**Kick-off: eight-place mini centrifuge**

Molecular biology labs need a small bench centrifuge at every workplace, to spin drops off tube walls and caps within seconds. We plan 20,000 a year.

**Spinning**
- It takes eight capped 1.5 or 2 ml microtubes: body 10.8 mm, rim 13 mm, about 39 mm below the rim, up to 3 g full.
- It gives at least 2,300 x g at the tube tip, at one fixed speed.
- Opposite tubes may differ by 0.1 ml. The machine must not walk.

**Handling**
- Starting and stopping a spin take one action each, with a gloved hand. Stopping needs at most 10 N.
- The user sees the tubes while they spin.
- The drive is cut before the lid's front edge has risen 5 mm. The rotor stands within 20 s, even if the mains fails.
- A released lid must not swing wide open by itself over a turning rotor. Once raised, it stays up without a hand.
- The rotor comes off for washing without tools, with at most 30 N.

**Abuse**
- A full tube that breaks loose stays inside.
- A thumb may push a control with 70 N. The raised lid's edge may be pushed back with 20 N while the body is held.
- One spilt tube must not reach the motor or live parts.

**Surroundings**
- Indoors, 5 to 40 °C. Surfaces are wiped with 70% ethanol; the rotor is washed in mild detergent.
- 100 to 240 V, 50/60 Hz, through a two-pole IEC C7 lead.
- Footprint within 180 x 180 mm and height within 120 mm, lid shut. Mass at most 0.6 kg without lead and tubes.

**Who makes it**
We are a laboratory instrument maker with our own assembly, electrical test and machine shop. Regular suppliers cover castings, sheet metal, extrusions, plastics, rubber, wire forms, electronics, plating and painting.

# The design

**Speed, radius and tube angle**

The tube tip sets everything else. Eight rims of 13 mm need room around the axis. With the tube mouths on a radius of 19.8 mm, neighbours are 2 x 19.8 x sin 22.5° = 15.2 mm apart, which leaves over 2 mm between rims. Leaning the tubes at 45° puts the round tip of a 2 ml tube at 19.8 + (39 − 5.4) x 0.707 + 5.4 = 49 mm.

At 7000 rpm that gives 1.118e-5 x 4.9 x 7000² = 2,680 x g. I allow the speed 5% either way. A pointed 1.5 ml tip at 47.4 mm and 6650 rpm still sees 2,340 x g. At 6500 rpm less 5% even the 49 mm tip would see only 2,090. Steeper tubes, 30° from the axis, would bring the tip in to 42 mm and 2,080 x g at the low speed. So it is 45° and 7000 rpm.

Taken at its tip, a full tube pulls with at most 0.003 x 733² x 0.049 = 79 N. At 45° that is 56 N along the tube onto its rim, and 56 N across it into the side of its hole. Moulding leaves a weld line behind each hole, where the rotor's wall is 3 mm thick. With 2.5 mm I estimate 17 MPa there, against the 18 I allow, and 5% more speed makes it 17 x 1.05² = 18.7. With 3 mm that falls to about 18.7 x 2.5 / 3 = 15.6 MPa.

I consider a motor beside the rotor with a belt. It would save height, but needs a second spindle with its own bearings. Stacked directly, motor under rotor, the machine comes to 107.5 mm against 120, so there is no height to buy. The shaft of a 385-size 12 V motor rated 11 W drives the rotor directly.

**A light body and a spinning imbalance**

A difference of 0.1 ml makes a rotating force of 0.0001 x 733² x 0.049 = 2.6 N. The machine weighs about 4.7 N, so with rubber feet gripping at around half their load, a rigidly mounted motor could make it walk. Holding it by weight with a factor of two would take 2 x 2.6 / (0.5 x 9.81) = 1.1 kg, against 0.6 allowed. I float the drive instead: a steel plate carries the motor, and three soft rubber isolators carry the plate under the deck. I estimate the rocking critical speed at 3300 rpm. Running at 7000, about 1/((7000/3300)² − 1) = 0.29 of the force gets through.

The plate is a drawn cup, not flat. Its flange is 44.3 mm above the bench and the motor face 57 mm. Under a flat plate the 12 mm shaft would end at 56.3 mm, barely above the deck and far short of the rotor. Pads on the isolators land after 1 mm of vertical travel; the hub's slinger has 1.4 mm above the rubber collar round the shaft.

**Taking the rotor off**

A knob on a screw would need no tools, but can be left half tight. I use a cone and a clip. The brass hub has a cone of 15° per side, which centres the rotor without play. A hairpin of 0.8 mm wire in the rotor snaps under a ridge on the hub and draws the rotor down. Two pointed dogs in the rotor turn a 2.4 mm blade on the hub into line, so any starting angle will do. Torque is only 11 W / 733 = 15 N mm. I estimate 12 to 20 N to press the rotor on and 16 to 23 N to pull it off, depending on friction.

**One action to start, one to stop**

Shutting the lid starts the motor, and one front button frees the lid. A solenoid lock would hold the lid until standstill, but needs power and speed sensing, and keeps the samples in when the mains fails. I choose to brake instead.

The lid's front edge dips as a tongue into a channel in the housing. There a sliding hook enters an eye in the tongue, and two notches press down two pegs, 36.8 mm apart. Each peg belongs to a lever with its own changeover switch. The two are in series, so one poked peg starts nothing. Either switch, when released, lays a low resistance across the motor and brakes it without mains.

The pegs follow the lid up by 2.5 mm, 133 mm from the hinge. The lid's front edge, at 140 mm, has then risen 2.6 mm and both switches are free.

The latch spring has 8 coils of 0.5 mm wire and a rate of about 0.75 N/mm. Squeezed 5.5 mm as fitted and 3 mm more by the button, it gives 8.5 x 0.75 = 6.4 N. At full travel a rod inside the spring meets the base's bulkhead. Its tip is 2.6 mm across, so 70 N makes 13 MPa.

**Ajar, not open**

A spring strong enough to raise the lid would bare the rotor while it turns. Mine carries only 21 of the lid's estimated 47 N mm. The pegs and switches give the freed lid a flick of about 2 x (4.4 x 0.79 + 1.5 x 1.3) = 11 N mm. Against 47 − 21 + 27 = 53 N mm, where 27 is the drag of two O-rings squeezed in the hinge, it rises 0.2 rad, or 12°. A hand does the rest. At 100° the lid leans past upright on its heels.

A 20 N push on the raised edge makes 20 x 140 = 2,800 N mm. At the end of a 9.5 mm heel that is about 300 N. Eight ribs therefore run from the hinge wall into the deck, and six gussets back up the knuckles.

**Spills and mains**

The deck is dished 1.5 mm deep and holds almost 4 ml, more than one tube. The collar stands up out of the dish, and the slinger covers its mouth. Liquid in the latch channel falls into a front bay of the base, which has drains and is parted from the board by the bulkhead. A hood covers inlet and rocker. The two-pole lead has no earth, so the case is all plastic. An encapsulated switching supply on the board is to cover the voltage range without a heavy transformer, and a regulator trimmed on the line is to set the speed; the model shows the board still bare.

**Making and assembling it**

At 20,000 a year the shells are injection moulded: housing and base in flame-retardant ABS with a 2.2 mm skirt, because they enclose mains; the lid in transparent, blue-tinted polycarbonate, 2 mm, as window and guard. Latch and levers are acetal, which slides dry. The rotor is PA6-GF30, gated on its axis for balance. The hub is turned, the motor plate drawn, springs and clip are formed from wire, and collar and isolators are moulded in rubber. Motor, switches, inlet, O-rings, screws and feet are bought.

The housing takes collar, inlet and rocker, then lies upside down for the button and the finished drive. The base is built up separately: the switches are screwed down, one pin holds springs, levers and latch captive, then the board goes on. Four screws join the two. Feet, lid with its spring and O-rings, and rotor follow.

**Check against the brief**

- 2,300 x g: 2,340 at the worst tip and lowest speed, by calculation; speed holding to be tested.
- Eight tubes: met; 10.8 mm bodies enter 11 mm holes, and a 2 ml tip clears the deck by 3.8 mm at rest.
- Size: met, about 150 x 160 x 108 mm within 180 x 180 x 120.
- Mass: estimated 0.48 kg; to be weighed.
- One action each way: met, with the mains switch left on. Tubes in view: met, through the tint.
- Button force: met, about 6.5 N of the 10 allowed. Gloved hand: met, as the button stands 4.5 mm proud for 3 mm of travel.
- Drive cut: met, by 2.6 mm at the latest, against 5.
- Standstill in 20 s, with and without mains: to be tested. If the mains fails with the lid shut, neither switch brakes; that run-down has to be worked out, and if it is too long the board must brake too.
- Lid stays up: met, its weight then lies behind the hinge. Lid stops ajar: to be tested. The rings hold 27 N mm against the 26 needed, which is almost no margin, so the gaps that squeeze them must become narrower than the 1.25 mm drawn.
- Rotor removal: estimated 23 N at most; to be tested.
- Loose tube: at 36 m/s it carries 1.9 J; to be tested.
- 70 N thumb and 20 N on the lid: to be tested, the bulkhead and hinge first.
- Walking, spills, temperature, mains range, washing of the rotor, and ethanol on the stressed polycarbonate: to be tested.

Three weak spots remain open. The lid is not locked while the rotor runs down, so a hand can raise it early. Whether IEC 61010-2-020 allows this has to be settled before release; if not, the lid needs a lock that holds until standstill. Nothing detects a badly unbalanced load, and one full tube without a partner pulls with up to 79 N on a machine of 4.7 N, enough to throw it off the bench. Safety with such a load is missed. Before release the board must get a vibration sensor that cuts the drive during run-up; the model doesn't have it. It has to trip by about 1100 rpm, where one tube pulls 0.003 x 115² x 0.049 = 1.9 N and the feet still hold 0.5 x 4.7 = 2.35 N. Its circuit, its threshold and a slow enough run-up have to be worked out; that it trips on one full tube, but not on the allowed 0.1 ml, is to be tested. The lid is a guard and does not seal in aerosol. The buyer must still be asked whether infectious samples will be spun; the rotor would then need a sealed cover. The rotor needs an overspeed test before release.

design.py (build123d, millimetres) builds the pieces and their assembly, and ends with product, the parts list, where each made piece names the folder of its shop programs. Its other words: bodies: what moves as one, the first standing still; joins: how the copies of a body hold; joints: a tree, each at 0 in the pose drawn; after: joints that move first; holds_by: the pair that keeps a setting, or hand, or load; flexible: thin and springy; stops: copies that meet at the end of a range; followers: pushed along until they touch; springs: their two ends; order: each copy with the way it comes from, and how far; show: about six seconds of the product at work; comes_out: pulls right out; along: threaded on before the wire is fixed; bends: pressed aside as the other moves; yearly: how many are made in a year; spec: the ratings, loads, sizes and flows of such a product; harnesses: wires and cables with their ends, holds and runs, cut to length. Part 1 of 2:

FILE: design.py
"""8-place mini centrifuge, 7000 rpm. The spin axis is z; the button faces -y."""
from functools import cache
from math import cos, radians, sin, tan

from build123d import *


WALL, RIB, PLAY = 2.2, 1.3, 0.3
PILOT, SMALL_PILOT = 2.3, 1.8  # for tapping screws 2.9 and 2.2

# Housing
SKIRT_Z, DISH_Z, DECK_Z = 5, 51, 52.5
SKIRT = [(80, SKIRT_Z), (76.9, 20), (70.3, 44)]  # an arc, (r, z)
FLANK_X, FLANK_R, FLANK_LEAN = 75, 110, 7.5
BACK_Y, DECK_BACK_Y, LID_BACK_Y, BACK_LEAN = 65, 59.5, 63, 2  # flats, at the hinge's height
RIM_Y, RIM_Z, RIM_R = -10, 43.5, 310  # crest and radius of the arched seam under the lid
CEILING_Z = DISH_Z - WALL
DECK = [(0, DISH_Z), (36, DISH_Z, 2), (40.5, DECK_Z, 2), (58, DECK_Z, 8), (64.5, 48.3, 1.5), (65.6, SKIRT_Z), (0, SKIRT_Z)]
DECK_ROOM = [(0, CEILING_Z), (36.5, CEILING_Z), (41, DECK_Z - WALL), (57.3, DECK_Z - WALL, 6), (62.3, 47.1, 1), (63.4, SKIRT_Z), (0, SKIRT_Z)]
DECK_HOLE_R = 21
CHANNEL_R, CHANNEL_UNDER_Z = 70, 23.2
PEG_X, PEG_Z, PEG_R = 18.4, 32.5, 4.2
ARCH_Z, ARCH_R = 31.8, 4.1
WINDOW_W, WINDOW_H, WINDOW_Z = 5.4, 4, 31.6
TOWER_R, TOWER_Z = 55, 40
PANEL_Z, INLET_X, MAINS_SWITCH_X = 16, -15, 15
HOOD_W, HOOD_H, HOOD_T, HOOD_OUT = 55, 16, 1.9, 6
CLAMP_Y, CLAMP_Z, CLAMP_BORE, CLAMP_T, CLAMP_REACH = 52, 35, 5, 1, 7  # the mains leads' clip
INLET, MAINS_SWITCH = (20, 12), (19, 12.7)  # their bodies in the rear wall

# Lid and hinge
DOME_R, DOME_Y, DOME_Z, DOME_TOP, LID_WALL, LID_BACK_WALL, LID_CORNER = 74.9, -0.7, 7, 107.5, 2, 3, 12
TONGUE_IN, TONGUE_OUT, TONGUE_Z, TONGUE_SLOPE = 67.9, 69.6, 26.5, 29
EYE_Z, EYE_W, EYE_H = 30.5, 7.4, 5.5
HINGE_Y, HINGE_Z, LID_OPEN, LID_AJAR = 68, 36.5, 100, 12
PIN_D, PIN_L, PIN_HOLE, PIN_PLAY, PIN_HEAD_D, PIN_HEAD_H, KNURL_D, KNURL_L = 2.5, 55, 2.6, 0.2, 4, 0.8, 2.7, 4
LUG_W, KNUCKLE_R, KNUCKLE_W, HEEL_L, PAD_W, GUSSET_H = 9, 3.4, 12, 9.5, 52, 24
BRIDGE_Z = HINGE_Z + 3.2
RING_CORD, RING_GAP = 1.5, 1.25  # an O-ring squeezed between each lug and knuckle: together they brake the lid with 27 N mm
RING_X = PIN_L / 2 - LUG_W - RING_GAP / 2
KNUCKLE_X = RING_X - (RING_GAP + KNUCKLE_W) / 2
BRACE_X, BRACE_Y, BRACE_Z = (11.5, 16.5, 21.5, 26.5), 50, 26
COIL_WIRE, COIL_R, COIL_PITCH, COIL_LEG, LEDGE_SLOPE = 0.6, 2.5, 1, 7.5, 13  # bears half of the shut lid's weight
COIL_ANGLE = 8 * 360 + 180 + LEDGE_SLOPE - LID_OPEN
COIL_L = COIL_PITCH * COIL_ANGLE / 360
LEG_NOTCH_R, LEG_NOTCH_Z = 1, 37

# Button and latch
BUTTON_W, BUTTON_H, BUTTON_Z, BUTTON_Y, BUTTON_R = 26.5, 4.6, 17.2, -82, 32
LATCH_W, LATCH_TRAVEL, LATCH_Z, CHEEK, RAMP_ANGLE = 5, 3, 14.4, 1.5, 62
NOSE_Y, HOOK_Y, STEM_Y, TAIL_Y, SEAT_Y, HOOK_TOP = -71.5, -69.7, -59, -40, -27.5, 38.3
TENON_H, TENON_L, TENON_PLAY = 3, 2.7, 0.2
SPRING_D, SPRING_WIRE, SPRING_L = 5, 0.5, SEAT_Y - TAIL_Y

# Switch levers and lid switches
PIVOT_Y, PEG_TRAVEL, PEG_BACK, PEG_TIP, PEG_UNDER, LEVER_SWING = -48, 2.5, 8.5, 18.5, 2.5, 9.5
BARREL_D, BARREL_L, WEB_W, WEB_T, ARM_Y, ARM_L = 5.4, 9.6, 7.4, 2.2, 0.8, 10
SWITCH_L, SWITCH_W, SWITCH_H, SWITCH_PITCH, PLUNGER_X, PLUNGER_OUT = 19.8, 10.2, 6.4, 9.5, 2.4, 1.7
SWITCH_Y, SWITCH_Z = PIVOT_Y + ARM_Y + WEB_T / 2 + PLUNGER_OUT, PEG_Z - 8.8  # the shut lid presses each plunger 1.3 of its 1.5
LEVER_SPRING_Y, LEVER_SPRING_Z = PIVOT_Y - 5.5, PEG_Z - WEB_T / 2 - SPRING_L
SWITCH_HOLES = [(side * SWITCH_PITCH / 2, 7.3) for side in (-1, 1)]

# Drive
MOTOR_D, MOTOR_L, MOTOR_Z, MOTOR_BOSS_D, MOTOR_PITCH, SHAFT_D, SHAFT_L = 27.7, 38, 57, 10, 16, 3.175, 12
CUP_T, CUP_R, CUP_BEND = 1, 15.5, 3
MOUNT_R, MOUNT_H, MOUNT_D, MOUNT_NECK, POST_D = 30, 8, 12, 9.4, 5.8
MOUNT_BORE, MOUNT_RING_H, MOUNT_TRAVEL, FIN_T, NIP = 7.4, 3.6, 1, 1, 0.3  # rubber is drawn as moulded, and fitting squeezes it by NIP
FLANGE_Z = CEILING_Z - (MOUNT_H + CUP_T) / 2

# Rotor: a 2 ml tube's tip runs on a radius of 49, which is 2680 x g; it clears the deck by 4, and its cap's hinge the lid by 3.5
ROTOR_Z = 66.5
PLACES, TUBE_HOLE, TUBE_ANGLE, ROTOR_TURN, LEAD_IN = 8, 11, 45, 12, 0.5  # tube 1.5 hole and tube 2 hole, for snap-cap microtubes of 10.8 with a rim of 13
MOUTH_R, MOUTH_Z, BOSS_Z, EAVE_Z, DIMPLE = 19.8, 19, 13.5, 9.3, 0.7
SOCKET_R, SOCKET_H, BORE_H, BORE_PLAY, DOG_ANGLE, TROUGH_L, CRADLE_L, TIE_Z = 5.8, 9, 11.8, 0.1, 50, 9, 21, 10
CLIP_WIRE, CLIP_R, CLIP_Z, CLIP_SLOT, CLIP_LEG, CLIP_TAIL, KINK_X, KINK_R, KINK_ANGLE = 0.8, 3.2, 4.3, 1, 9.5, 7.4, 4.4, 2, 40

# Hub, with heights from the rotor's origin
HUB_FOOT, HUB_TIP, HUB_DRILL, HUB_BORE, HUB_GUIDE, HUB_GUIDE_L = -5.5, 11.4, 3, SHAFT_D - 0.025, 3.2, 3
HUB_FLOOR = MOTOR_Z + SHAFT_L - ROTOR_Z
NECK_D, SLINGER_D, SLINGER_Z, SLINGER_T = 6.5, 13, -0.5, 0.9
CONE_D, CONE_H, CONE_ANGLE = 8.5, 3.4, 15
GROOVE_D, RIDGE_D, RIDGE_Z, FLANK_ANGLE, TIP_D, BLADE_Z, BLADE_T = 4.9, 6.4, 5, 35, 5, 6.5, 2.4

# Base and board
BASE_Z, BASE_T, BULKHEAD_Y, BULKHEAD_Z, NOTCH_X, NOTCH_Z = 3, 2, SEAT_Y + 0.8, 38, 50, 34
BOARD_L, BOARD_W, BOARD_T, BOARD_Y, BOARD_Z = 110, 57, 1.6, 3.5, 11
BOARD_HOLES = [(x, y) for x in (-51, 51) for y in (-24, 24)]

SIDES = (-1, 1)


def ring(radius, count, start):
    return [(radius * cos(radians(start + 360 * k / count)), radius * sin(radians(start + 360 * k / count))) for k in range(count)]


TOWERS, MOUNTS = ring(TOWER_R, 4, 45), ring(MOUNT_R, 3, 90)
FEET = [(side * x, y) for side in SIDES for x, y in ((46, 47), (35, -58))]
LEVERS = [Pos(side * PEG_X, PIVOT_Y, PEG_Z) for side in SIDES]
LEVER_SPRINGS = [Pos(side * PEG_X, LEVER_SPRING_Y, LEVER_SPRING_Z) for side in SIDES]
SWITCHES = [Pos(side * (PEG_X - PLUNGER_X), SWITCH_Y, SWITCH_Z) * Rot(0, 90 - 90 * side, 0) for side in SIDES]
SWITCH_POSTS = [(place.position.X + x, SWITCH_Y + y) for place in SWITCHES for x, y in SWITCH_HOLES]
BOARD_POSTS = [(x, y + BOARD_Y) for x, y in BOARD_HOLES]
HINGE = Pos(0, HINGE_Y, HINGE_Z)
OPENED = HINGE * Rot(-LID_OPEN, 0, 0) * HINGE.inverse()
TUBE_MOUTHS = [Rot(0, 0, 360 * k / PLACES) * Pos(MOUTH_R, 0, MOUTH_Z) * Rot(0, 180 - TUBE_ANGLE, 0) for k in range(PLACES)]


def back_y(z, y=BACK_Y):
    return y + (HINGE_Z - z) * tan(radians(BACK_LEAN))


def panel(x):
    """A place on the rear wall, z outward."""
    return Pos(x, back_y(PANEL_Z), PANEL_Z) * Rot(BACK_LEAN - 90, 0, 0)


def outline(points):
    """A face through corners (u, v); a third number rounds that corner."""
    with BuildSketch() as face:
        Polygon(*[p[:2] for p in points], align=None)
        for u, v, radius in (p for p in points if len(p) == 3):
            fillet(face.vertices().sort_by_distance((u, v, 0))[0], radius)
    return face.sketch


def turned(points):
    """An outline (r, z) revolved about z."""
    with BuildPart() as body:
        with BuildSketch(Plane.XZ):
            add(outline(points))
        revolve(axis=Axis.Z)
    return body.part


def across(points, width=240):
    """An outline (y, z) extruded to both sides along x."""
    with BuildPart() as body:
        with BuildSketch(Plane.YZ):
            add(outline(points))
        extrude(amount=width / 2, both=True)
    return body.part


def behind(y):
    return across([(back_y(0, y), 0), (120, 0), (120, 120), (back_y(120, y), 120)])


def under_rim(drop=0):
    with BuildPart() as body:
        with BuildSketch(Plane.YZ):
            with Locations((RIM_Y, RIM_Z - RIM_R)):
                Circle(RIM_R - drop)
        extrude(amount=120, both=True)
    return body.part


def under_tongue(drop=0):
    rise = lambda y: TONGUE_Z - drop + (y + TONGUE_OUT) * tan(radians(TONGUE_SLOPE))
    return across([(-90, 0), (90, 0), (90, rise(90)), (-90, rise(-90))])


def arch(radius, top, bottom):
    """A round-topped opening whose sides have draft."""
    with BuildSketch() as face:
        with BuildLine():
            crown = CenterArc((0, top - radius), radius, 2, 176)
            foot = radius + (top - radius - bottom) * tan(radians(2))
            Polyline(crown @ 0, (foot, bottom), (-foot, bottom), crown @ 1)
        make_face()
    return face.sketch


def skirt(inset=0):
    """The round skirt with its flattened flanks and back."""
    with BuildPart() as body:
        with BuildSketch(Plane.YZ):
            with BuildLine():
                side = ThreePointArc(*[(r - inset, z) for r, z in SKIRT])
                Polyline(side @ 0, (0, SKIRT_Z), (0, SKIRT[-1][1]), side @ 1)
            make_face()
        revolve(axis=Axis.Z)
        with BuildSketch(Plane.XY.offset(SKIRT_Z)):
            with BuildLine():
                right = CenterArc((FLANK_X - FLANK_R, 0), FLANK_R - inset, -60, 60)
                CenterArc((0, 0), FLANK_X - inset, 0, 180)
                left = CenterArc((FLANK_R - FLANK_X, 0), FLANK_R - inset, 180, 60)
                Line(left @ 1, right @ 0)
            make_face()
        extrude(amount=DECK_Z, taper=FLANK_LEAN, mode=Mode.INTERSECT)
        add(behind(BACK_Y - inset), mode=Mode.SUBTRACT)
    return body.part


def deck(profile, back):
    with BuildPart() as body:
        add(turned(profile), rotation=(0, 0, 90))
        add(behind(back), mode=Mode.SUBTRACT)
    return body.part


def crescent(profile, drop):
    """The front part of a ring, whose underside slopes like the lid's tongue."""
    with BuildPart() as body:
        add(turned(profile))
        add(under_tongue(drop), mode=Mode.SUBTRACT)
    return body.part


@cache
def housing_outside():
    with BuildPart() as body:
        add(skirt())
        add(under_rim(), mode=Mode.INTERSECT)
        fillet(body.faces().sort_by(Axis.Z)[-1].edges(), 0.6)
        add(crescent([(60, 24), (CHANNEL_R - 0.2, 24), (CHANNEL_R + 0.1, 45), (60, 45)], 1), mode=Mode.SUBTRACT)
        add(deck(DECK, DECK_BACK_Y))
    return body.part


@cache
def housing_room():
    with BuildPart() as room:
        add(skirt(WALL))
        add(under_rim(WALL), mode=Mode.INTERSECT)
        add(crescent([(60, CHANNEL_UNDER_Z), (CHANNEL_R + 0.9, CHANNEL_UNDER_Z), (CHANNEL_R + 1.1, 29), (78, 29), (78, 45), (60, 45)], 3.5), mode=Mode.SUBTRACT)
        add(deck(DECK_ROOM, DECK_BACK_Y - WALL))
    return room.part


def front_openings():
    """Two half-round holes and a window into the channel, and the button's slot."""
    with BuildPart() as pins:
        with BuildSketch(Plane.XZ.offset(65.5)):
            with Locations(*[(side * PEG_X, ARCH_Z) for side in SIDES]):
                Circle(ARCH_R)
            split(bisect_by=Plane.ZX.offset(ARCH_Z))
        with BuildSketch(Plane.XZ.offset(69)):
            with Locations((0, WINDOW_Z)):
                Rectangle(WINDOW_W, WINDOW_H)
        with BuildSketch(Plane.XZ.offset(72)):
            with Locations((0, BUTTON_Z)):
                RectangleRounded(BUTTON_W + PLAY, BUTTON_H + PLAY, 1.1)
        extrude(amount=30, taper=-1)
    return pins.part


def rear_openings():
    with BuildPart() as pins:
        for x, (w, h) in ((INLET_X, INLET), (MAINS_SWITCH_X, MAINS_SWITCH)):
            with BuildSketch(Plane(panel(x)).offset(-WALL - 0.3)):
                Rectangle(w + 0.1, h + 0.1)
        extrude(amount=6, taper=-3)
    return pins.part


BOSSES = [(TOWERS, 6.2, TOWER_Z, 10), (MOUNTS, POST_D - 0.1, CEILING_Z - MOUNT_H, MOUNT_H + 0.5), ([(0, CLAMP_Y)], 5.8, CLAMP_Z, 15)]  # places, diameter, end, depth of the pilot hole


def housing_fittings():
    """Bosses and ribs that hang from the deck"""
    with BuildPart() as hung:
        for places, d, z, _ in BOSSES:
            with BuildSketch(Plane.XY.offset(z)):
                with Locations(*places):
                    Circle(d / 2)
            extrude(amount=DECK_Z - z, taper=-0.5)
        # braces lead the hinge's load into the deck
        with BuildSketch(Plane.XY.offset(BRACE_Z)):
            with Locations(*[(side * x, BRACE_Y) for side in SIDES for x in BRACE_X]):
                Rectangle(RIB, DECK_BACK_Y - 1.5 - BRACE_Y, align=(Align.CENTER, Align.MIN))
        extrude(amount=DECK_Z - BRACE_Z, taper=-0.5)
        add(turned([(0, 0), (63.5, 0), (63.5, 47.5), (57, DECK_Z - 1), (41, DECK_Z - 1), (36, DISH_Z - 1), (0, DISH_Z - 1)]), mode=Mode.INTERSECT)
        # the braces run on under the ledge, to the wall behind the lid's heels and the lugs
        with BuildSketch(Plane.XY.offset(BRACE_Z)):
            with Locations(*[(side * x, BRACE_Y) for side in SIDES for x in BRACE_X]):
                Rectangle(RIB, BACK_Y - 1 - BRACE_Y, align=(Align.CENTER, Align.MIN))
        extrude(amount=8.3, taper=-0.5)
    return hung.part


def hinge_bore(d, length=PIN_L + 2):
    return Solid.make_cylinder(d / 2, length, Plane((-length / 2, HINGE_Y, HINGE_Z), z_dir=(1, 0, 0)))


def make_housing():
    with BuildPart() as housing:
        add(housing_outside())
        add(housing_room(), mode=Mode.SUBTRACT)
        add(housing_fittings())
        Cylinder(DECK_HOLE_R, 2 * DECK_Z, mode=Mode.SUBTRACT)
        # hinge lugs
        with BuildSketch(*[Plane.YZ.offset(side * (PIN_L - LUG_W) / 2) for side in SIDES]):
            add(outline([(BACK_Y - 1, BRACE_Z), (HINGE_Y + 3.4, 33.4, 3), (HINGE_Y + 3.2, HINGE_Z + 3.3, 3), (BACK_Y - 0.2, HINGE_Z + 3.3, 3), (BACK_Y - 1, 33)]))
        extrude(amount=LUG_W / 2, both=True)
        add(hinge_bore(PIN_HOLE), mode=Mode.SUBTRACT)
        # a hood leads what runs down the back past the inlet and the mains switch
        with BuildSketch(Plane(panel(0)).offset(-0.5)):
            RectangleRounded(HOOD_W + 2 * HOOD_T, HOOD_H + 2 * HOOD_T, 2 + HOOD_T)
            RectangleRounded(HOOD_W, HOOD_H, 2, mode=Mode.SUBTRACT)
            with Locations((0, HOOD_H / 2)):
                Rectangle(2 * HOOD_W, 5, mode=Mode.SUBTRACT)
        extrude(amount=HOOD_OUT + 0.5, taper=3.5)
        # windows in the deck's wall for the two pegs and the hook
        with BuildPart(mode=Mode.SUBTRACT):
            with BuildSketch(Plane.XZ.offset(56)):
                with Locations(*[(side * PEG_X, 0) for side in SIDES]):
                    add(arch(PEG_R + 0.5, PEG_Z + PEG_R + PLAY, 22))
            with BuildSketch(Plane.XZ.offset(61.8)):
                with Locations((0, 22)):
                    Trapezoid(LATCH_W + 4 * PLAY, HOOK_TOP + PLAY - 22, 89, align=(Align.CENTER, Align.MIN))
                    Trapezoid(LATCH_W + 7, 6.5, 89, align=(Align.CENTER, Align.MIN))
            extrude(amount=16)
            Cylinder(CHANNEL_R - PLAY, 2 * DECK_Z, mode=Mode.INTERSECT)
        add(front_openings(), mode=Mode.SUBTRACT)
        add(rear_openings(), mode=Mode.SUBTRACT)
        # pilot holes
        for places, _, z, depth in BOSSES:
            with BuildSketch(Plane.XY.offset(z)):
                with Locations(*places):
                    Circle(PILOT / 2)
            extrude(amount=depth, taper=0.5, mode=Mode.SUBTRACT)
    return housing.part


@cache
def dome(inset=0, back_inset=0):
    with BuildPart() as body:
        with BuildSketch(Plane.XZ.offset(-DOME_Y)):
            with Locations((0, DOME_Z)):
                Ellipse(DOME_R - inset, DOME_TOP - DOME_Z - inset)
            with Locations((0, 20)):
                Rectangle(DOME_R, DOME_TOP, align=Align.MIN, mode=Mode.INTERSECT)
        revolve(axis=Axis((0, DOME_Y, 0), (0, 0, 1)))
        add(behind(LID_BACK_Y - back_inset), mode=Mode.SUBTRACT)
        fillet(body.faces().sort_by(Axis.Y)[-1].edges().filter_by(GeomType.LINE, reverse=True), LID_CORNER - inset)
    return body.part


@cache
def lid_room():
    """The dome's inside, which runs down into the tongue's with draft."""
    with BuildPart() as room:
        with BuildSketch(Plane.XY.offset(TONGUE_Z - 2)):
            with Locations((0, 20)):
                SlotCenterToCenter(40, 2 * TONGUE_IN + 0.2, rotation=90)
        extrude(amount=DOME_TOP, taper=1)
        add(dome(LID_WALL, LID_BACK_WALL), mode=Mode.INTERSECT)
    return room.part


def knuckle():
    """Side outline of a knuckle about the pin; its heel lies on the housing's back when the lid is open."""
    with BuildSketch() as face:
        Circle(KNUCKLE_R)
        add(outline([(0, -2.5), (0, KNUCKLE_R - 0.1), (-6, KNUCKLE_R + 1), (-6, -1), (-4.5, -1)]))
        add(outline([(BACK_Y - HINGE_Y, 0), (back_y(HINGE_Z - HEEL_L) - HINGE_Y, -HEEL_L), (1, -HEEL_L), (KNUCKLE_R + 0.6, -2), (KNUCKLE_R - 0.1, 0.5)]), rotation=LID_OPEN)
    return face.sketch


def latch_eye():
    with BuildPart() as eye:
        with BuildSketch(Plane.XZ.offset(TONGUE_IN - 0.5)):
            with Locations((0, EYE_Z + EYE_H / 2)):
                RectangleRounded(EYE_W, EYE_H, 0.8)
        extrude(amount=40)
    return eye.part


def make_lid():
    """Drawn shut."""
    with BuildPart() as lid:
        add(dome())
        add(under_rim(), mode=Mode.SUBTRACT)
        add(crescent([(66, TONGUE_Z - 1), (TONGUE_OUT - 0.7, TONGUE_Z - 1), (TONGUE_OUT - 0.2, EYE_Z - 0.5), (TONGUE_OUT, 44), (66, 44)], 0))
        add(lid_room(), mode=Mode.SUBTRACT)
        # notches that press the pegs down
        with BuildSketch(Plane.XZ.offset(60)):
            with Locations(*[(side * PEG_X, 0) for side in SIDES]):
                add(arch(PEG_R + PLAY, PEG_Z + PEG_R - PEG_TRAVEL, 22))
        extrude(amount=12, mode=Mode.SUBTRACT)
        add(latch_eye(), mode=Mode.SUBTRACT)
        with BuildSketch(*[Plane.YZ.offset(side * KNUCKLE_X) for side in SIDES]):
            with Locations((HINGE_Y, HINGE_Z)):
                add(knuckle())
        extrude(amount=KNUCKLE_W / 2, both=True)
        # a pad, flared roots, a bridge over the spring and six gussets spread the knuckles' load
        add(across([(LID_BACK_Y - 1, HINGE_Z - 1), (LID_BACK_Y + 0.9, HINGE_Z - 1), (LID_BACK_Y + 0.5, HINGE_Z + 8), (LID_BACK_Y - 1, HINGE_Z + 11)], PAD_W))
        with BuildSketch(Plane.XY.offset(HINGE_Z - 1)):
            with Locations(*[(side * (KNUCKLE_X + KNUCKLE_W / 2 - 2), LID_BACK_Y + 1.2) for side in SIDES]):
                Trapezoid(8.4, 2.4, 45)
        extrude(amount=8, taper=5)
        add(across([(LID_BACK_Y - 1, BRIDGE_Z), (HINGE_Y + 2.5, BRIDGE_Z), (HINGE_Y + 2.4, BRIDGE_Z + 2.8, 1), (LID_BACK_Y - 1, BRIDGE_Z + 3)], 2 * KNUCKLE_X - KNUCKLE_W + 2))
        with BuildPart():
            with BuildSketch(Plane.XZ.offset(-HINGE_Y - KNUCKLE_R)):
                with Locations(*[(side * KNUCKLE_X + k * (KNUCKLE_W / 2 - 1.3), HINGE_Z + 1) for side in SIDES for k in (-1, 0, 1)]):
                    Trapezoid(2.4, GUSSET_H, 89.4, align=(Align.CENTER, Align.MIN))
            extrude(amount=12)
            add(across([(LID_BACK_Y - 1, HINGE_Z + 1.2), (HINGE_Y + KNUCKLE_R + 2, HINGE_Z + 1.2), (LID_BACK_Y - 3, HINGE_Z + GUSSET_H)]), mode=Mode.INTERSECT)
        add(hinge_bore(PIN_D + PIN_PLAY), mode=Mode.SUBTRACT)
        # seat of the spring's moving leg, and a notch over the leg that lies on the ledge
        with BuildSketch(Plane.XZ.offset(-BACK_Y)):
            with Locations((COIL_L / 2, 0)):
                add(arch(0.7, HINGE_Z + COIL_R + COIL_WIRE / 2, 30))
            with Locations((-COIL_L / 2, 0)):
                add(arch(LEG_NOTCH_R, LEG_NOTCH_Z, 30))
        extrude(amount=6, mode=Mode.SUBTRACT)
    return lid.part


PIN = [(0, -PIN_HEAD_H), (PIN_HEAD_D / 2, -PIN_HEAD_H), (PIN_HEAD_D / 2, 0), (KNURL_D / 2, 0), (KNURL_D / 2, KNURL_L - 0.4), (PIN_D / 2, KNURL_L),
       (PIN_D / 2, PIN_L - 1), (PIN_D / 2 - 0.5, PIN_L), (0, PIN_L)]


def make_hinge_pin():
    """Of the lid, and of the switch levers. It slides in point first, and only the knurl under its head grips."""
    return turned(PIN)  # the knurl is drawn plain


def make_lid_spring():
    """Torsion spring about z."""
    # its coils are drawn as a ring
    with BuildPart() as spring:
        with BuildSketch():
            Circle(COIL_R + COIL_WIRE / 2)
            Circle(COIL_R - COIL_WIRE / 2, mode=Mode.SUBTRACT)
        extrude(amount=(COIL_L + COIL_WIRE) / 2, both=True)
        with BuildSketch(Plane((COIL_R, 0, -COIL_L / 2), z_dir=(0, -1, 0)), Plane(Rot(0, 0, COIL_ANGLE) * Pos(COIL_R, 0, COIL_L / 2) * Rot(-90, 0, 0))):
            Circle(COIL_WIRE / 2 - 0.01)
        extrude(amount=COIL_LEG)
    return spring.part


def make_button():
    with BuildPart() as button:
        with BuildSketch(Plane.XZ.offset(70)):
            with Locations((0, BUTTON_Z)):
                RectangleRounded(BUTTON_W, BUTTON_H, 1)
        extrude(amount=14, taper=0.5)
        with Locations((0, BUTTON_Y + BUTTON_R, BUTTON_Z)):
            Cylinder(BUTTON_R, 10, mode=Mode.INTERSECT)
        fillet(button.faces().sort_by(Axis.Y)[0].edges(), 0.7)
        # flange behind the skirt
        with BuildPart():
            with Locations((0, -74, BUTTON_Z)):
                Box(BUTTON_W + 3, 10, BUTTON_H + 3)
            add(skirt(WALL), mode=Mode.INTERSECT)
        add(skirt(WALL + RIB), mode=Mode.SUBTRACT)
        # socket, which the latch's tenon enters from below; the spring keeps the button between latch and skirt
        with BuildPart():
            with BuildSketch(Plane.XZ.offset(-NOSE_Y)):
                with Locations((0, BUTTON_Z)):
                    Rectangle(LATCH_W + 2 * RIB, TENON_H + 2 * RIB)
            extrude(amount=5, taper=-1)
            add(skirt(WALL + 0.5), mode=Mode.INTERSECT)
        w, h = (LATCH_W + TENON_PLAY) / 2, (TENON_H + TENON_PLAY) / 2
        with BuildSketch(Plane.XZ.offset(-NOSE_Y)):
            with Locations((0, BUTTON_Z)):
                Polygon((w, h), (-w, h), (-w, -h), (-w - 1.4, -h - 3), (w + 1.4, -h - 3), (w, -h), align=None)
        extrude(amount=TENON_L + TENON_PLAY, mode=Mode.SUBTRACT)
        # cored from behind
        with BuildPart(mode=Mode.SUBTRACT):
            with BuildSketch(Plane.XZ.offset(70)):
                for x, width in ((-7.7, 8.2), (0, 4.6), (7.7, 8.2)):
                    with Locations((x, BUTTON_Z)):
                        RectangleRounded(width, BUTTON_H - 2 * RIB, 0.5)
            extrude(amount=14, taper=0.5)
            with Locations((0, BUTTON_Y + BUTTON_R, BUTTON_Z)):
                Cylinder(BUTTON_R - 1.5, 10, mode=Mode.INTERSECT)
    return button.part


def spigot(length=3):
    """Centres a return spring"""
    return turned([(0, -1), (1.8, -1), (1.8, length - 1.5), (1.3, length), (0, length)])


def make_latch():
    top, face, toe = CHANNEL_UNDER_Z - 0.2, HOOK_Y + 4.7, EYE_Z + 1.3
    brow = HOOK_Y + (HOOK_TOP - toe) / tan(radians(RAMP_ANGLE))
    with BuildPart() as latch:
        add(across([(NOSE_Y, LATCH_Z), (TAIL_Y, LATCH_Z), (TAIL_Y, top), (STEM_Y, top, 0.2), (STEM_Y - 0.1, top + 11), (STEM_Y - 1.5, HOOK_TOP), (brow, HOOK_TOP, 1.5), (HOOK_Y, toe),
                    (HOOK_Y, EYE_Z + 0.6), (HOOK_Y + 0.6, EYE_Z + 0.2), (face, EYE_Z + 0.2, 1), (face, top + 3), (HOOK_Y + 0.4, top), (NOSE_Y + 0.8, top), (NOSE_Y, top - 2)], LATCH_W))
        with Locations((0, NOSE_Y, BUTTON_Z)):
            Box(LATCH_W, 2 * TENON_L, TENON_H)
        # an apron turns drips from the channel away from the guides
        add(across([(face - 3.8, top - 0.2), (face + 0.2, top + 2.2), (face + 0.2, top + 4.6), (face - 3.8, top + 2.4)], LATCH_W + 6))
        # cored from both sides
        for side in SIDES:
            with BuildSketch(Plane.YZ.offset(side)):
                add(outline([(NOSE_Y + 2, LATCH_Z + 1.8, 1), (TAIL_Y - 2, LATCH_Z + 1.8, 1), (TAIL_Y - 2, top - 1.8, 1), (STEM_Y - 1.6, top - 1.8, 1),
                             (STEM_Y - 3, HOOK_TOP - 2), (face + 0.6, HOOK_TOP - 2), (face - 2.4, EYE_Z + 2, 0.6), (face + 1.6, EYE_Z + 2, 1),
                             (face + 1.6, top + 2.4, 1), (NOSE_Y + 2, top - 1.8, 1)]))
            extrude(amount=side * LATCH_W, mode=Mode.SUBTRACT)
        # the levers' pin passes through a slot in this web, and keeps the latch on the base
        with BuildSketch(Plane.YZ):
            add(outline([(STEM_Y - 1, top - 1), (PIVOT_Y + 5, top - 1), (PIVOT_Y + 5, PEG_Z + 4, 3), (STEM_Y - 1, PEG_Z + 4)]))
            with Locations((PIVOT_Y - LATCH_TRAVEL / 2, PEG_Z)):
                SlotCenterToCenter(LATCH_TRAVEL + 2 * PLAY, PIN_D + PLAY, mode=Mode.SUBTRACT)
        extrude(amount=1, both=True)
        # the spring's rod, whose end stops the latch
        with Locations(Location((0, TAIL_Y, BUTTON_Z), (-90, 0, 0))):
            add(spigot(SPRING_L - LATCH_TRAVEL))
    return latch.part


def make_return_spring():
    return tube(SPRING_D, SPRING_D - 2 * SPRING_WIRE, SPRING_L)  # its coils are drawn as a tube


def peg(inset=0):
    with BuildPart() as body:
        with BuildSketch(Plane.XZ):
            add(arch(PEG_R - inset, PEG_R - inset, -PEG_UNDER))
        extrude(amount=PEG_TIP + 1)
        with BuildSketch(Plane.XY.offset(-PEG_UNDER)):
            with Locations((0, 6.5 - PEG_TIP)):
                Circle(6.6 - inset)
            Rectangle(4 * PEG_R, 2 * (PEG_BACK + inset), mode=Mode.SUBTRACT)
        extrude(amount=2 * PEG_R, taper=1, mode=Mode.INTERSECT)
    return body.part


def make_switch_lever():
    """A bell crank about the origin: the lid presses its round peg down, and its arm throws a lid switch."""
    with BuildPart() as lever:
        add(peg())
        # web, barrel, arm and the spring's spigot
        Box(WEB_W, PEG_BACK + 1, WEB_T, align=(Align.CENTER, Align.MAX, Align.CENTER))
        add(peg(1.6), mode=Mode.SUBTRACT)
        Cylinder(BARREL_D / 2, BARREL_L, rotation=(0, 90, 0))
        with BuildSketch():
            with Locations((0, ARM_Y)):
                Rectangle(WEB_W, WEB_T)
        extrude(amount=-ARM_L, taper=0.5)
        Cylinder((PIN_D + PIN_PLAY) / 2, BARREL_L, rotation=(0, 90, 0), mode=Mode.SUBTRACT)
        with Locations(Location((0, LEVER_SPRING_Y - PIVOT_Y, -WEB_T / 2), (180, 0, 0))):
            add(spigot())
    return lever.part


def cone_r(z):
    return CONE_D / 2 - z * tan(radians(CONE_ANGLE))


def shut_off():
    """The steep wedge on whose flats the mould's halves meet in the first tube hole: the trough lies inside it, the cradle outside."""
    with BuildPart() as wedge:
        with BuildSketch(Plane((0, 0, 26), x_dir=(1, 0, 0), z_dir=(0, 0, -1))):
            Polygon((10, -9), (19.5, -9), (22.4, -2), (22.4, 2), (19.5, 9), (10, 9), align=None)
        extrude(amount=21, taper=3)
    return wedge.part


def clip_slots(reach=2 * SOCKET_R):
    with BuildPart() as slots:
        with BuildSketch(Plane.XY.offset(CLIP_Z - CLIP_WIRE / 2)):
            Rectangle(2 * SOCKET_R, 2 * reach)
            Rectangle(2 * SOCKET_R, TIP_D, mode=Mode.SUBTRACT)
        extrude(amount=CLIP_SLOT)
    return slots.part


def make_rotor():
    """The origin is in the mouth of the socket, which sits on the hub's cone."""
    mouth, pilot, tip = Plane(TUBE_MOUTHS[0]), (RIDGE_D + BORE_PLAY) / 2, (TIP_D + BORE_PLAY) / 2
    # a trough under each hole bears the tube at rest, and a cradle under the skirt bears it in the spin
    trough = Solid.make_cylinder(TUBE_HOLE / 2 + 1.5, TROUGH_L - 2, mouth.offset(2)) & shut_off()
    above, below = [Solid.make_box(4, TUBE_HOLE + 0.1, 6, Plane((x, -TUBE_HOLE / 2 - 0.05, -1))).moved(TUBE_MOUTHS[0]) for x in (-4, 0)]
    # two pointed dogs turn the hub's blade into line; they take its torque only once the clip has caught
    with BuildPart() as dogs:
        with BuildSketch(Plane.XZ):
            eaves = BLADE_Z + PLAY + pilot * tan(radians(DOG_ANGLE))
            Polygon((0, BLADE_Z + PLAY), (pilot, eaves), (pilot, BORE_H + 0.5), (-pilot, BORE_H + 0.5), (-pilot, eaves), align=None)
        extrude(amount=pilot, both=True)
        flare = [(tip - 0.1, BLADE_Z), (BLADE_T / 2 + 0.07, eaves - 0.5), (BLADE_T / 2 + 0.03, BOSS_Z)]
        add(across(flare + [(-y, z) for y, z in flare[::-1]]), mode=Mode.SUBTRACT)
    with BuildPart() as rotor:
        # a dimple in the boss is where the sprue is drilled off
        add(turned([(0, BOSS_Z - DIMPLE), (1.2, BOSS_Z), (5.4, BOSS_Z, 0.5), (7.3, 11.5, 0.5), (12.3, 11.5, 0.8), (26.1, 25.3, 2.2), (30.9, 21.2, 1.5), (31.1, 19.7, 0.8), (39.2, 11.6, 0.8), (39.3, EAVE_Z),
                    (35.8, EAVE_Z), (25.05, 20.05), (14, SOCKET_H, 2), (SOCKET_R + 0.1, SOCKET_H, 1), (SOCKET_R, 0), (cone_r(0), 0), (cone_r(CONE_H + 0.2), CONE_H + 0.2),
                    (pilot, RIDGE_Z + 0.5), (tip + 0.04, BLADE_Z + 0.2), (tip, BORE_H), (0, BORE_H)]), rotation=(0, 0, 180 / PLACES))
        with PolarLocations(0, PLACES):
            add(trough)
            add(Solid.make_cylinder(TUBE_HOLE / 2, CRADLE_L + 1, mouth.offset(-1)), mode=Mode.SUBTRACT)
        bowl = rotor.faces().filter_by(lambda face: len(face.inner_wires()) == PLACES).sort_by(Axis.Z)[-1]
        chamfer([edge for wire in bowl.inner_wires() for edge in wire.edges()], LEAD_IN)
        # each hole's sides run straight up from its trough and straight down from its cradle, so that it draws from the mould
        with PolarLocations(0, PLACES):
            add([above & shut_off(), below - shut_off()], mode=Mode.SUBTRACT)
        # webs between the holes tie the skirt to the bowl
        with PolarLocations(0, PLACES, 180 / PLACES):
            add(across([(14, TIE_Z), (36, TIE_Z), (25, 21.5)]) & Solid.extrude_taper(Face.make_rect(RIB, 80, Plane.XY.offset(TIE_Z)), (0, 0, 12), -1))
        add(dogs.part)
        # slots for the clip's legs, and a rib that places its bow
        add(clip_slots(), mode=Mode.SUBTRACT)
        with BuildSketch(Plane.XY.offset(CLIP_Z - 1.3)):
            Rectangle(2 * (CLIP_LEG + CLIP_R - CLIP_WIRE), RIB)
            Rectangle(CONE_D, RIB, mode=Mode.SUBTRACT)
        extrude(amount=SOCKET_H - 2, taper=-0.5)
    return rotor.part


def make_rotor_clip():
    """A hairpin whose legs press on the flank under the hub's ridge and hold the rotor on the cone. Kinks keep it in the rotor, and the tails balance the bow"""
    with BuildPart() as clip:
        with BuildLine():
            bow = CenterArc((CLIP_LEG, 0), CLIP_R, 0, 90)
            leg = Line(bow @ 1, (-KINK_X, CLIP_R))
            inward = JernArc(leg @ 1, leg % 1, KINK_R, KINK_ANGLE)
            back = JernArc(inward @ 1, inward % 1, KINK_R, -KINK_ANGLE)
            PolarLine(back @ 1, CLIP_TAIL, 180)
        with BuildSketch(Plane(bow @ 0, z_dir=bow % 0)):
            Circle(CLIP_WIRE / 2)
        sweep()
        mirror(about=Plane.XZ)
    return clip.part


HUB = [(NECK_D / 2, HUB_FOOT), (NECK_D / 2, SLINGER_Z - SLINGER_T), (SLINGER_D / 2, SLINGER_Z - SLINGER_T), (SLINGER_D / 2, SLINGER_Z),
       (cone_r(SLINGER_Z), SLINGER_Z), (cone_r(CONE_H), CONE_H), (GROOVE_D / 2, CONE_H), (GROOVE_D / 2, RIDGE_Z - (RIDGE_D - GROOVE_D) / 2 / tan(radians(FLANK_ANGLE))),
       (RIDGE_D / 2, RIDGE_Z), (RIDGE_D / 2, RIDGE_Z + 0.2), (TIP_D / 2, BLADE_Z), (TIP_D / 2, HUB_TIP)]  # neck, slinger over the collar's mouth, cone, groove, ridge and tip


def make_hub():
    """Pressed on, with an anvil under the shaft's rear end, until the shaft meets the bore's floor."""
    reamed, guided = HUB_FLOOR - 0.5, HUB_FOOT + HUB_GUIDE_L
    with BuildPart() as hub:
        add(turned([*HUB, (0, HUB_TIP), (0, HUB_FLOOR), (HUB_DRILL / 2, HUB_FLOOR), (HUB_DRILL / 2, reamed), (HUB_BORE / 2, reamed), (HUB_BORE / 2, guided), (HUB_GUIDE / 2, guided),
                    (HUB_GUIDE / 2, HUB_FOOT + 0.3), (HUB_GUIDE / 2 + 0.3, HUB_FOOT)]))
        # two flats leave a blade with a roof of 45 degrees
        for side in SIDES:
            add(across([(side * y, z) for y, z in ((TIP_D, BLADE_Z), (BLADE_T / 2, BLADE_Z), (BLADE_T / 2, HUB_TIP - BLADE_T / 2), (-1, HUB_TIP + 1), (TIP_D, HUB_TIP + 1))]), mode=Mode.SUBTRACT)
    return hub.part


def make_collar():
    """The origin is on the dish; flange and lip are moulded closer than the deck's wall, and seal on it."""
    lip = NIP - WALL
    with BuildPart() as collar:
        add(turned([(26.7, -NIP), (26.6, 1, 0.4), (24, 1.2), (23.4, 3.6), (22.6, 4), (19.2, 9.2, 3), (13.5, 12, 3), (7.2, 12), (6.3, 12.7), (5.5, 12.7), (5.5, 10.5), (13.1, 10.5, 1.5),
                    (18.1, 8.1, 1.5), (19.5, 5.8), (19.6, -WALL - 1.5), (22, -WALL - 1.5), (22.8, -WALL - 0.5), (22.8, lip), (DECK_HOLE_R, lip), (DECK_HOLE_R, -NIP)]))
    return collar.part


def cup_face(offset, reach):
    """The motor plate's underside (offset 0) or top (offset CUP_T), (r, z) from the axis outward."""
    low = FLANGE_Z - MOTOR_Z + offset
    return [(0, offset), (CUP_R + offset, offset, CUP_BEND + offset), (CUP_R + offset, low, CUP_BEND + CUP_T - offset), (reach, low)]


PLATE_HOLES = [(0, 0, MOTOR_BOSS_D + 0.2), *[(side * MOTOR_PITCH / 2, 0, 2.8) for side in SIDES], *[(x, y, MOUNT_NECK) for x, y in MOUNTS]]


def make_motor_plate():
    """A drawn cup with a three-cornered flange; the origin is on the motor's face."""
    with BuildPart() as plate:
        add(turned(cup_face(0, 45) + cup_face(CUP_T, 45)[::-1]))
        with BuildSketch():
            add(outline([(x, y, 9) for x, y in ring(MOUNT_R + 17, 3, 90)]))
        extrude(amount=20, both=True, mode=Mode.INTERSECT)
        for x, y, d in PLATE_HOLES:
            with Locations((x, y)):
                Hole(d / 2)
    return plate.part


def make_isolator():
    """40 Shore A. A grooved ring floats on six soft fins, so that the drive passes its critical speeds early; its six pads land before anything that spins can touch."""
    middle, end, outer, tip = MOUNT_H / 2, (MOUNT_H - MOUNT_RING_H) / 2, MOUNT_D / 2, POST_D / 2 - 0.2
    lip = middle - CUP_T / 2
    fin = across([(tip, -NIP), (tip + 1, -NIP), (MOUNT_NECK / 2, end), (MOUNT_NECK / 2, end + 0.5), (MOUNT_BORE / 2, end + 0.5), (tip, 0.5)], FIN_T)
    with BuildPart() as isolator:
        add(turned([(MOUNT_BORE / 2, end), (outer - 0.8, end), (outer, lip - 0.6), (outer, lip), (MOUNT_NECK / 2, lip), (MOUNT_NECK / 2, middle), (MOUNT_BORE / 2, middle)]))
        with PolarLocations(0, 3):
            add(fin)
            add(across([(-MOUNT_BORE / 2 - 0.1, end + 0.5), (0.9 - outer, end + 0.5), (1 - outer, MOUNT_TRAVEL), (-MOUNT_BORE / 2 - 0.15, MOUNT_TRAVEL)], 3))
        mirror(about=Plane.XY.offset(middle))
    return isolator.part


def pivot_bore():
    return Solid.make_cylinder(PIN_HOLE / 2, PIN_L + 2, Plane((-PIN_L / 2 - 1, PIVOT_Y, PEG_Z), z_dir=(1, 0, 0)))


def make_base():
    """Closes the skirt from below, and carries latch, levers, lid switches and board"""
    floor = Plane.XY.offset(BASE_Z + BASE_T)
    with BuildPart() as base:
        extrude(skirt(WALL + PLAY).faces().sort_by(Axis.Z)[0], BASE_T)
        # stiffening rim, which centres the base in the skirt
        with BuildPart():
            add(skirt(WALL + PLAY))
            split(bisect_by=floor.offset(3), keep=Keep.BOTTOM)
            extrude(skirt(WALL + PLAY + 1.8).faces().sort_by(Axis.Z)[0], -3, taper=-2, mode=Mode.SUBTRACT)
        # hollow towers that meet the housing's bosses
        with BuildSketch(floor):
            with Locations(*TOWERS):
                Circle(5.5)
        extrude(amount=TOWER_Z - floor.origin.Z, taper=1)
        with BuildSketch(Plane.XY.offset(BASE_Z)):
            with Locations(*TOWERS):
                Circle(3.9)
        extrude(amount=TOWER_Z - BASE_T - BASE_Z, taper=1, mode=Mode.SUBTRACT)
        with Locations(*[(x, y, TOWER_Z) for x, y in TOWERS]):
            Hole(1.65, BASE_T)
        # posts for the board
        with BuildSketch(floor):
            with Locations(*BOARD_POSTS):
                Circle(3.1)
        extrude(amount=BOARD_Z - floor.origin.Z, taper=1)
        with BuildSketch(Plane.XY.offset(BOARD_Z)):
            with Locations(*BOARD_POSTS):
                Circle(PILOT / 2)
        extrude(amount=-7, taper=0.5, mode=Mode.SUBTRACT)
        # posts for the lid switches
        seat = Plane.XY.offset(SWITCH_Z - SWITCH_H / 2)
        for d, depth, taper, mode in ((4.6, seat.origin.Z - floor.origin.Z, -0.5, Mode.ADD), (SMALL_PILOT, 9, 0.5, Mode.SUBTRACT)):
            with BuildSketch(seat):
                with Locations(*SWITCH_POSTS):
                    Circle(d / 2)
            extrude(amount=-depth, taper=taper, mode=mode)
        # ribs (x, width, y from, y to, top): the latch's rail and cheeks
        ribs = [(0, RIB, NOSE_Y + 3, BULKHEAD_Y, LATCH_Z - 0.1)]
        ribs += [(side * ((LATCH_W + CHEEK) / 2 + PLAY), CHEEK, STEM_Y, BULKHEAD_Y, CHANNEL_UNDER_Z - 0.5) for side in SIDES]
        # each lever's two cheeks, its spring's seat, and its stops at rest and pressed
        for lever in LEVERS:
            x, rest, stop = lever.position.X, PIVOT_Y + ARM_Y - WEB_T / 2 + 0.08, (lever * Rot(LEVER_SWING, 0, 0) * Pos(0, -PEG_BACK - 2.5, -PEG_UNDER)).position
            ribs += [(x + side * ((BARREL_L + CHEEK) / 2 + PLAY), CHEEK, PIVOT_Y - 5, PIVOT_Y + 3, PEG_Z + 3.2) for side in SIDES]
            ribs += [(x, 6, LEVER_SPRING_Y - 0.5, LEVER_SPRING_Y + 0.5, LEVER_SPRING_Z), (x, 1, stop.Y + 0.5, rest - 0.5, LEVER_SPRING_Z)]
            ribs += [(x, BARREL_L + 2, rest - RIB, rest, PEG_Z - ARM_L + 2), (x, 2 * PEG_R + 1, stop.Y, stop.Y + RIB, stop.Z)]
        for x, width, y0, y1, top in ribs:
            with BuildSketch(Plane.XY.offset(top)):
                with Locations((x, (y0 + y1) / 2)):
                    Rectangle(width, y1 - y0)
            extrude(amount=floor.origin.Z - top, taper=-0.5)
        with Locations(*LEVER_SPRINGS):
            add(spigot())
        with BuildSketch(*LEVER_SPRINGS):
            Circle(1.8)
        extrude(amount=floor.origin.Z - LEVER_SPRING_Z, taper=-0.5)
        # bosses and bore for the levers' pin
        with Locations(*[(side * (PIN_L - KNURL_L + 1) / 2, PIVOT_Y, PEG_Z) for side in SIDES]):
            Cylinder(2.8, KNURL_L - 1, rotation=(0, 90, 0))
        add(pivot_bore(), mode=Mode.SUBTRACT)
        # a bulkhead parts the drained bay under the channel from the board; it seats the latch's spring, and its notch grips the switches' wires
        with BuildPart():
            add(across([(BULKHEAD_Y - 0.9, floor.origin.Z), (BULKHEAD_Y + 0.9, floor.origin.Z), (BULKHEAD_Y + 0.6, BULKHEAD_Z), (BULKHEAD_Y - 0.6, BULKHEAD_Z)]))
            add(skirt(WALL + PLAY + 0.1), mode=Mode.INTERSECT)
            with BuildSketch(Plane.XZ):
                with Locations(Location((NOTCH_X, NOTCH_Z), 180)):
                    add(arch(1.4, 1.4, -10))
            extrude(amount=40, mode=Mode.SUBTRACT)
        # vents, and the bay's drains, two of which let the mould reach under the bosses
        with BuildSketch(floor):
            with GridLocations(124, 5, 2, 9):
                SlotOverall(9, 2)
            with Locations(*[(side * x, y) for side in SIDES for x, y in ((7, -65), (19, -63), (7, -70), (19, -68), (12, -31), (54, -31))]):
                SlotOverall(10, 3)
            with Locations(*[(side * (PIN_L / 2 + 0.5), PIVOT_Y) for side in SIDES]):
                Rectangle(6, 6)
        extrude(amount=-BASE_T, mode=Mode.SUBTRACT)
    return base.part


def make_board():
    with BuildPart() as board:
        with BuildSketch():
            Rectangle(BOARD_L, BOARD_W)
            with Locations(*BOARD_HOLES):
                Circle(1.6, mode=Mode.SUBTRACT)
        extrude(amount=BOARD_T)
    return board.part


# Bought parts

def tube(outer, inner, length):
    return turned([(inner / 2, 0), (outer / 2, 0), (outer / 2, length), (inner / 2, length)])


def make_motor():
    """385-size can motor; the origin is on its front face."""
    r, boss = MOTOR_D / 2, MOTOR_BOSS_D / 2
    with BuildPart() as motor:
        add(turned([(0, -MOTOR_L - 2.5), (boss, -MOTOR_L - 2.5), (boss, -MOTOR_L), (r, -MOTOR_L), (r, 0, 1.5), (boss, 0), (boss, 2.8), (0, 2.8)]))
        with Locations((0, 0, 2.8)):
            Hole(SHAFT_D / 2 + 0.02)
        with GridLocations(MOTOR_PITCH, 0, 2, 1):
            Hole(1.25, 4.5)
        with Locations(*[(0, side * 10, -MOTOR_L - 2) for side in SIDES]):
            Box(2.8, 0.5, 4)
    return motor.part


def make_motor_shaft():
    """Its rear end stands out of the rear bearing."""
    return turned([(0, -MOTOR_L - 3), (SHAFT_D / 2, -MOTOR_L - 3), (SHAFT_D / 2, SHAFT_L - 0.7), (SHAFT_D / 2 - 0.3, SHAFT_L), (0, SHAFT_L)])


def make_lid_switch():
    with BuildPart() as switch:
        Box(SWITCH_L, SWITCH_W, SWITCH_H, align=(Align.CENTER, Align.MIN, Align.CENTER))
        with Locations(*SWITCH_HOLES):
            Hole(1.2)
        with Locations((PLUNGER_X, 0)):
            Box(2.1, 8, 3.1, mode=Mode.SUBTRACT)
        with Locations(*[(x, SWITCH_W + 1.7) for x in (-8, 0, 8)]):
            Box(0.5, 3.4, 2)
    return switch.part


def make_lid_switch_plunger():
    with BuildPart() as plunger:
        with Locations((PLUNGER_X, 0)):
            add(across([(-PLUNGER_OUT, -1.5, 1.4), (2.5, -1.5), (2.5, 1.5), (-PLUNGER_OUT, 1.5, 1.4)], 2))
    return plunger.part


def barbs(width):
    """The latches of a snap-in panel part, behind the wall."""
    with BuildPart() as pair:
        with BuildSketch(Plane.XZ):
            Polygon((-width / 2, -8), (width / 2, -8), (width / 2 + 0.5, -WALL), (-width / 2 - 0.5, -WALL), align=None)
        extrude(amount=2, both=True)
    return pair.part


def make_mains_switch():
    with BuildPart() as switch:
        with Locations((0, 0, 1)):
            Box(21, 15, 2)
        with Locations((0, 0, -5.5)):
            Box(*MAINS_SWITCH, 11)
        add(barbs(MAINS_SWITCH[0]))
        Box(17.8, 10.2, 7, mode=Mode.SUBTRACT)
        with Locations(*[(side * 3.5, 0, -14) for side in SIDES]):
            Box(0.8, 4.8, 6.2)
    return switch.part


def make_mains_switch_rocker():
    with BuildPart() as rocker:
        with BuildSketch(Plane.XZ):
            Polygon((-8.3, -1), (8.3, -1), (7.2, 5.1), (0, 3.4), (-8, 3), align=None)
        extrude(amount=5, both=True)
    return rocker.part


def make_inlet():
    """IEC 60320 C8: two pins of 2.36, 8.6 apart, with tabs of 4.8 x 0.8 behind."""
    with BuildPart() as inlet:
        with BuildSketch():
            RectangleRounded(23, 15, 2)
        extrude(amount=2)
        with Locations((0, 0, -7.5)):
            Box(*INLET, 15)
        add(barbs(INLET[0]))
        with Locations(*[(side * 4.3, 0, 2) for side in SIDES]):
            Hole(4.5, 15.5)
        with Locations(*[(side * 4.3, 0, -7.5) for side in SIDES]):
            Cylinder(1.18, 13)
        with Locations(*[(side * 4.3, 0, -18) for side in SIDES]):
            Box(0.8, 4.8, 6.2)
    return inlet.part


def make_cable_clip():
    """P-clip; the origin is where its screw enters the boss."""
    r = CLAMP_BORE / 2 + CLAMP_T
    with BuildPart() as clip:
        with BuildSketch(Plane.YZ):
            with Locations((4, 0)):
                Rectangle(CLAMP_REACH + 4, 2 * CLAMP_T, align=Align.MAX)
            with Locations((-CLAMP_REACH, -r)):
                Circle(r)
                Circle(CLAMP_BORE / 2, mode=Mode.SUBTRACT)
        extrude(amount=3.5, both=True)
        Hole(1.6)
    return clip.part


def make_friction_ring():
    return Solid.make_torus((PIN_D + RING_CORD) / 2, RING_CORD / 2)


def make_screw(d, length, head_d, head_h, point=True):
    """Pan head with a cross recess."""
    tip = [(0.1 * d, -length), (d / 2, 0.8 * d - length)] if point else [(0.38 * d, -length), (d / 2, 0.12 * d - length)]
    with BuildPart() as screw:
        add(turned([(0, -length), *tip, (d / 2, 0), (head_d / 2, 0), (head_d / 2, head_h, head_h / 2), (0, head_h)]))
        with BuildSketch(Plane.XY.offset(head_h)):
            Rectangle(d, d / 4)
            Rectangle(d / 4, d)
        extrude(amount=-head_h / 2, mode=Mode.SUBTRACT)
    return screw.part


def make_foot():
    return turned([(0, -BASE_Z), (4.2, -BASE_Z), (5, 0), (0, 0)])

LID_SPRING = HINGE * Rot(-LEDGE_SLOPE, 0, 0) * Rot(0, 90, 0)
ROTOR = Location((0, 0, ROTOR_Z), (0, 0, ROTOR_TURN))
WASHER_T = 0.8

if __name__ == "__main__":
    spring, isolator, washer, foot = make_return_spring(), make_isolator(), tube(11, 3.7, WASHER_T), make_foot()
    long_screw, short_screw = make_screw(2.9, 9.5, 5.5, 2.4), make_screw(2.9, 8, 5.5, 2.4)
    switch_screw, motor_screw = make_screw(2.2, 13, 4.2, 1.8), make_screw(2.5, 4, 5, 2.1, point=False)
    pin, lever, switch, plunger, friction_ring = make_hinge_pin(), make_switch_lever(), make_lid_switch(), make_lid_switch_plunger(), make_friction_ring()
    assembly = Compound(children=[
        Location() * make_housing(),  # Housing-1
        Location() * make_base(),  # Base-1
        OPENED * make_lid(),  # Lid-1
        Location((-PIN_L / 2, HINGE_Y, HINGE_Z), (0, 90, 0)) * pin,  # Hinge pin-1
        Location((-PIN_L / 2, PIVOT_Y, PEG_Z), (0, 90, 0)) * pin,  # Hinge pin-2
        *[Location((side * RING_X, HINGE_Y, HINGE_Z), (0, 90, 0)) * friction_ring for side in SIDES],  # Friction ring
        LID_SPRING * make_lid_spring(),  # Lid spring-1
        Location() * make_button(),  # Button-1
        Location() * make_latch(),  # Latch-1
        Location((0, TAIL_Y, BUTTON_Z), (-90, 0, 0)) * spring,  # Return spring-1
        LEVER_SPRINGS[0] * spring,  # Return spring-2
        LEVER_SPRINGS[1] * spring,  # Return spring-3
        *[place * lever for place in LEVERS],  # Switch lever
        *[place * switch for place in SWITCHES],  # Lid switch
        *[place * plunger for place in SWITCHES],  # Lid switch plunger
        ROTOR * make_rotor(),  # Rotor-1
        ROTOR * Pos(0, 0, CLIP_Z) * make_rotor_clip(),  # Rotor clip-1
        ROTOR * make_hub(),  # Hub-1
        Location((0, 0, DISH_Z)) * make_collar(),  # Motor collar-1
        Location((0, 0, MOTOR_Z)) * make_motor_plate(),  # Motor plate-1
        Location((0, 0, MOTOR_Z)) * make_motor(),  # Motor-1
        Location((0, 0, MOTOR_Z)) * make_motor_shaft(),  # Motor shaft-1
        Location((0, BOARD_Y, BOARD_Z)) * make_board(),  # Board-1
        panel(INLET_X) * make_inlet(),  # Mains inlet-1
        panel(MAINS_SWITCH_X) * make_mains_switch(),  # Mains switch-1
        panel(MAINS_SWITCH_X) * make_mains_switch_rocker(),  # Mains switch rocker-1
        Location((0, CLAMP_Y, CLAMP_Z)) * make_cable_clip(),  # Cable clip-1
        Location((0, CLAMP_Y, CLAMP_Z - 2 * CLAMP_T), (180, 0, 0)) * short_screw,  # Clip screw-1
        *[Location((x, y, CEILING_Z - MOUNT_H)) * isolator for x, y in MOUNTS],  # Isolator
        *[Location((x, y, CEILING_Z - MOUNT_H - WASHER_T)) * washer for x, y in MOUNTS],  # Washer
        *[Location((x, y, CEILING_Z - MOUNT_H - WASHER_T), (180, 0, 0)) * short_screw for x, y in MOUNTS],  # Isolator screw
        *[Location((side * MOTOR_PITCH / 2, 0, MOTOR_Z + CUP_T)) * motor_screw for side in SIDES],  # Motor screw
        *[Location((x, y, SWITCH_Z + SWITCH_H / 2)) * switch_screw for x, y in SWITCH_POSTS],  # Switch screw
        *[Location((x, y, BOARD_Z + BOARD_T)) * short_screw for x, y in BOARD_POSTS],  # Board screw
        *[Location((x, y, TOWER_Z - BASE_T), (180, 0, 0)) * long_screw for x, y in TOWERS],  # Base screw
        *[Location((x, y, BASE_Z)) * foot for x, y in FEET],  # Foot
    ])


def copies(name, count):
    return [f"{name}-{k + 1}" for k in range(count)]


def point(place, *local):
    return list((place * Pos(*local)).position)


UP, DOWN, FRONT, REAR = [0, 0, 1], [0, 0, -1], [0, -1, 0], [0, 1, 0]
MOTOR = "brushed DC motor, 385 size, 12 V 11 W, 7000 rpm under load, through shaft 3.175"
LID_SWITCH = "subminiature changeover microswitch 5 A, pin plunger 1.5 N"
ROCKER = "snap-in rocker switch 21 x 15, 250 V 6 A, 4 N"
FRICTION = [[name, "Lid-1"] for name in copies("Friction ring", 2)]
HANDS = [("left", 1), ("right", 2)]  # the two levers and their switches

product = {
    "name": "8-place mini centrifuge, 7000 rpm",
    "yearly": 20000,
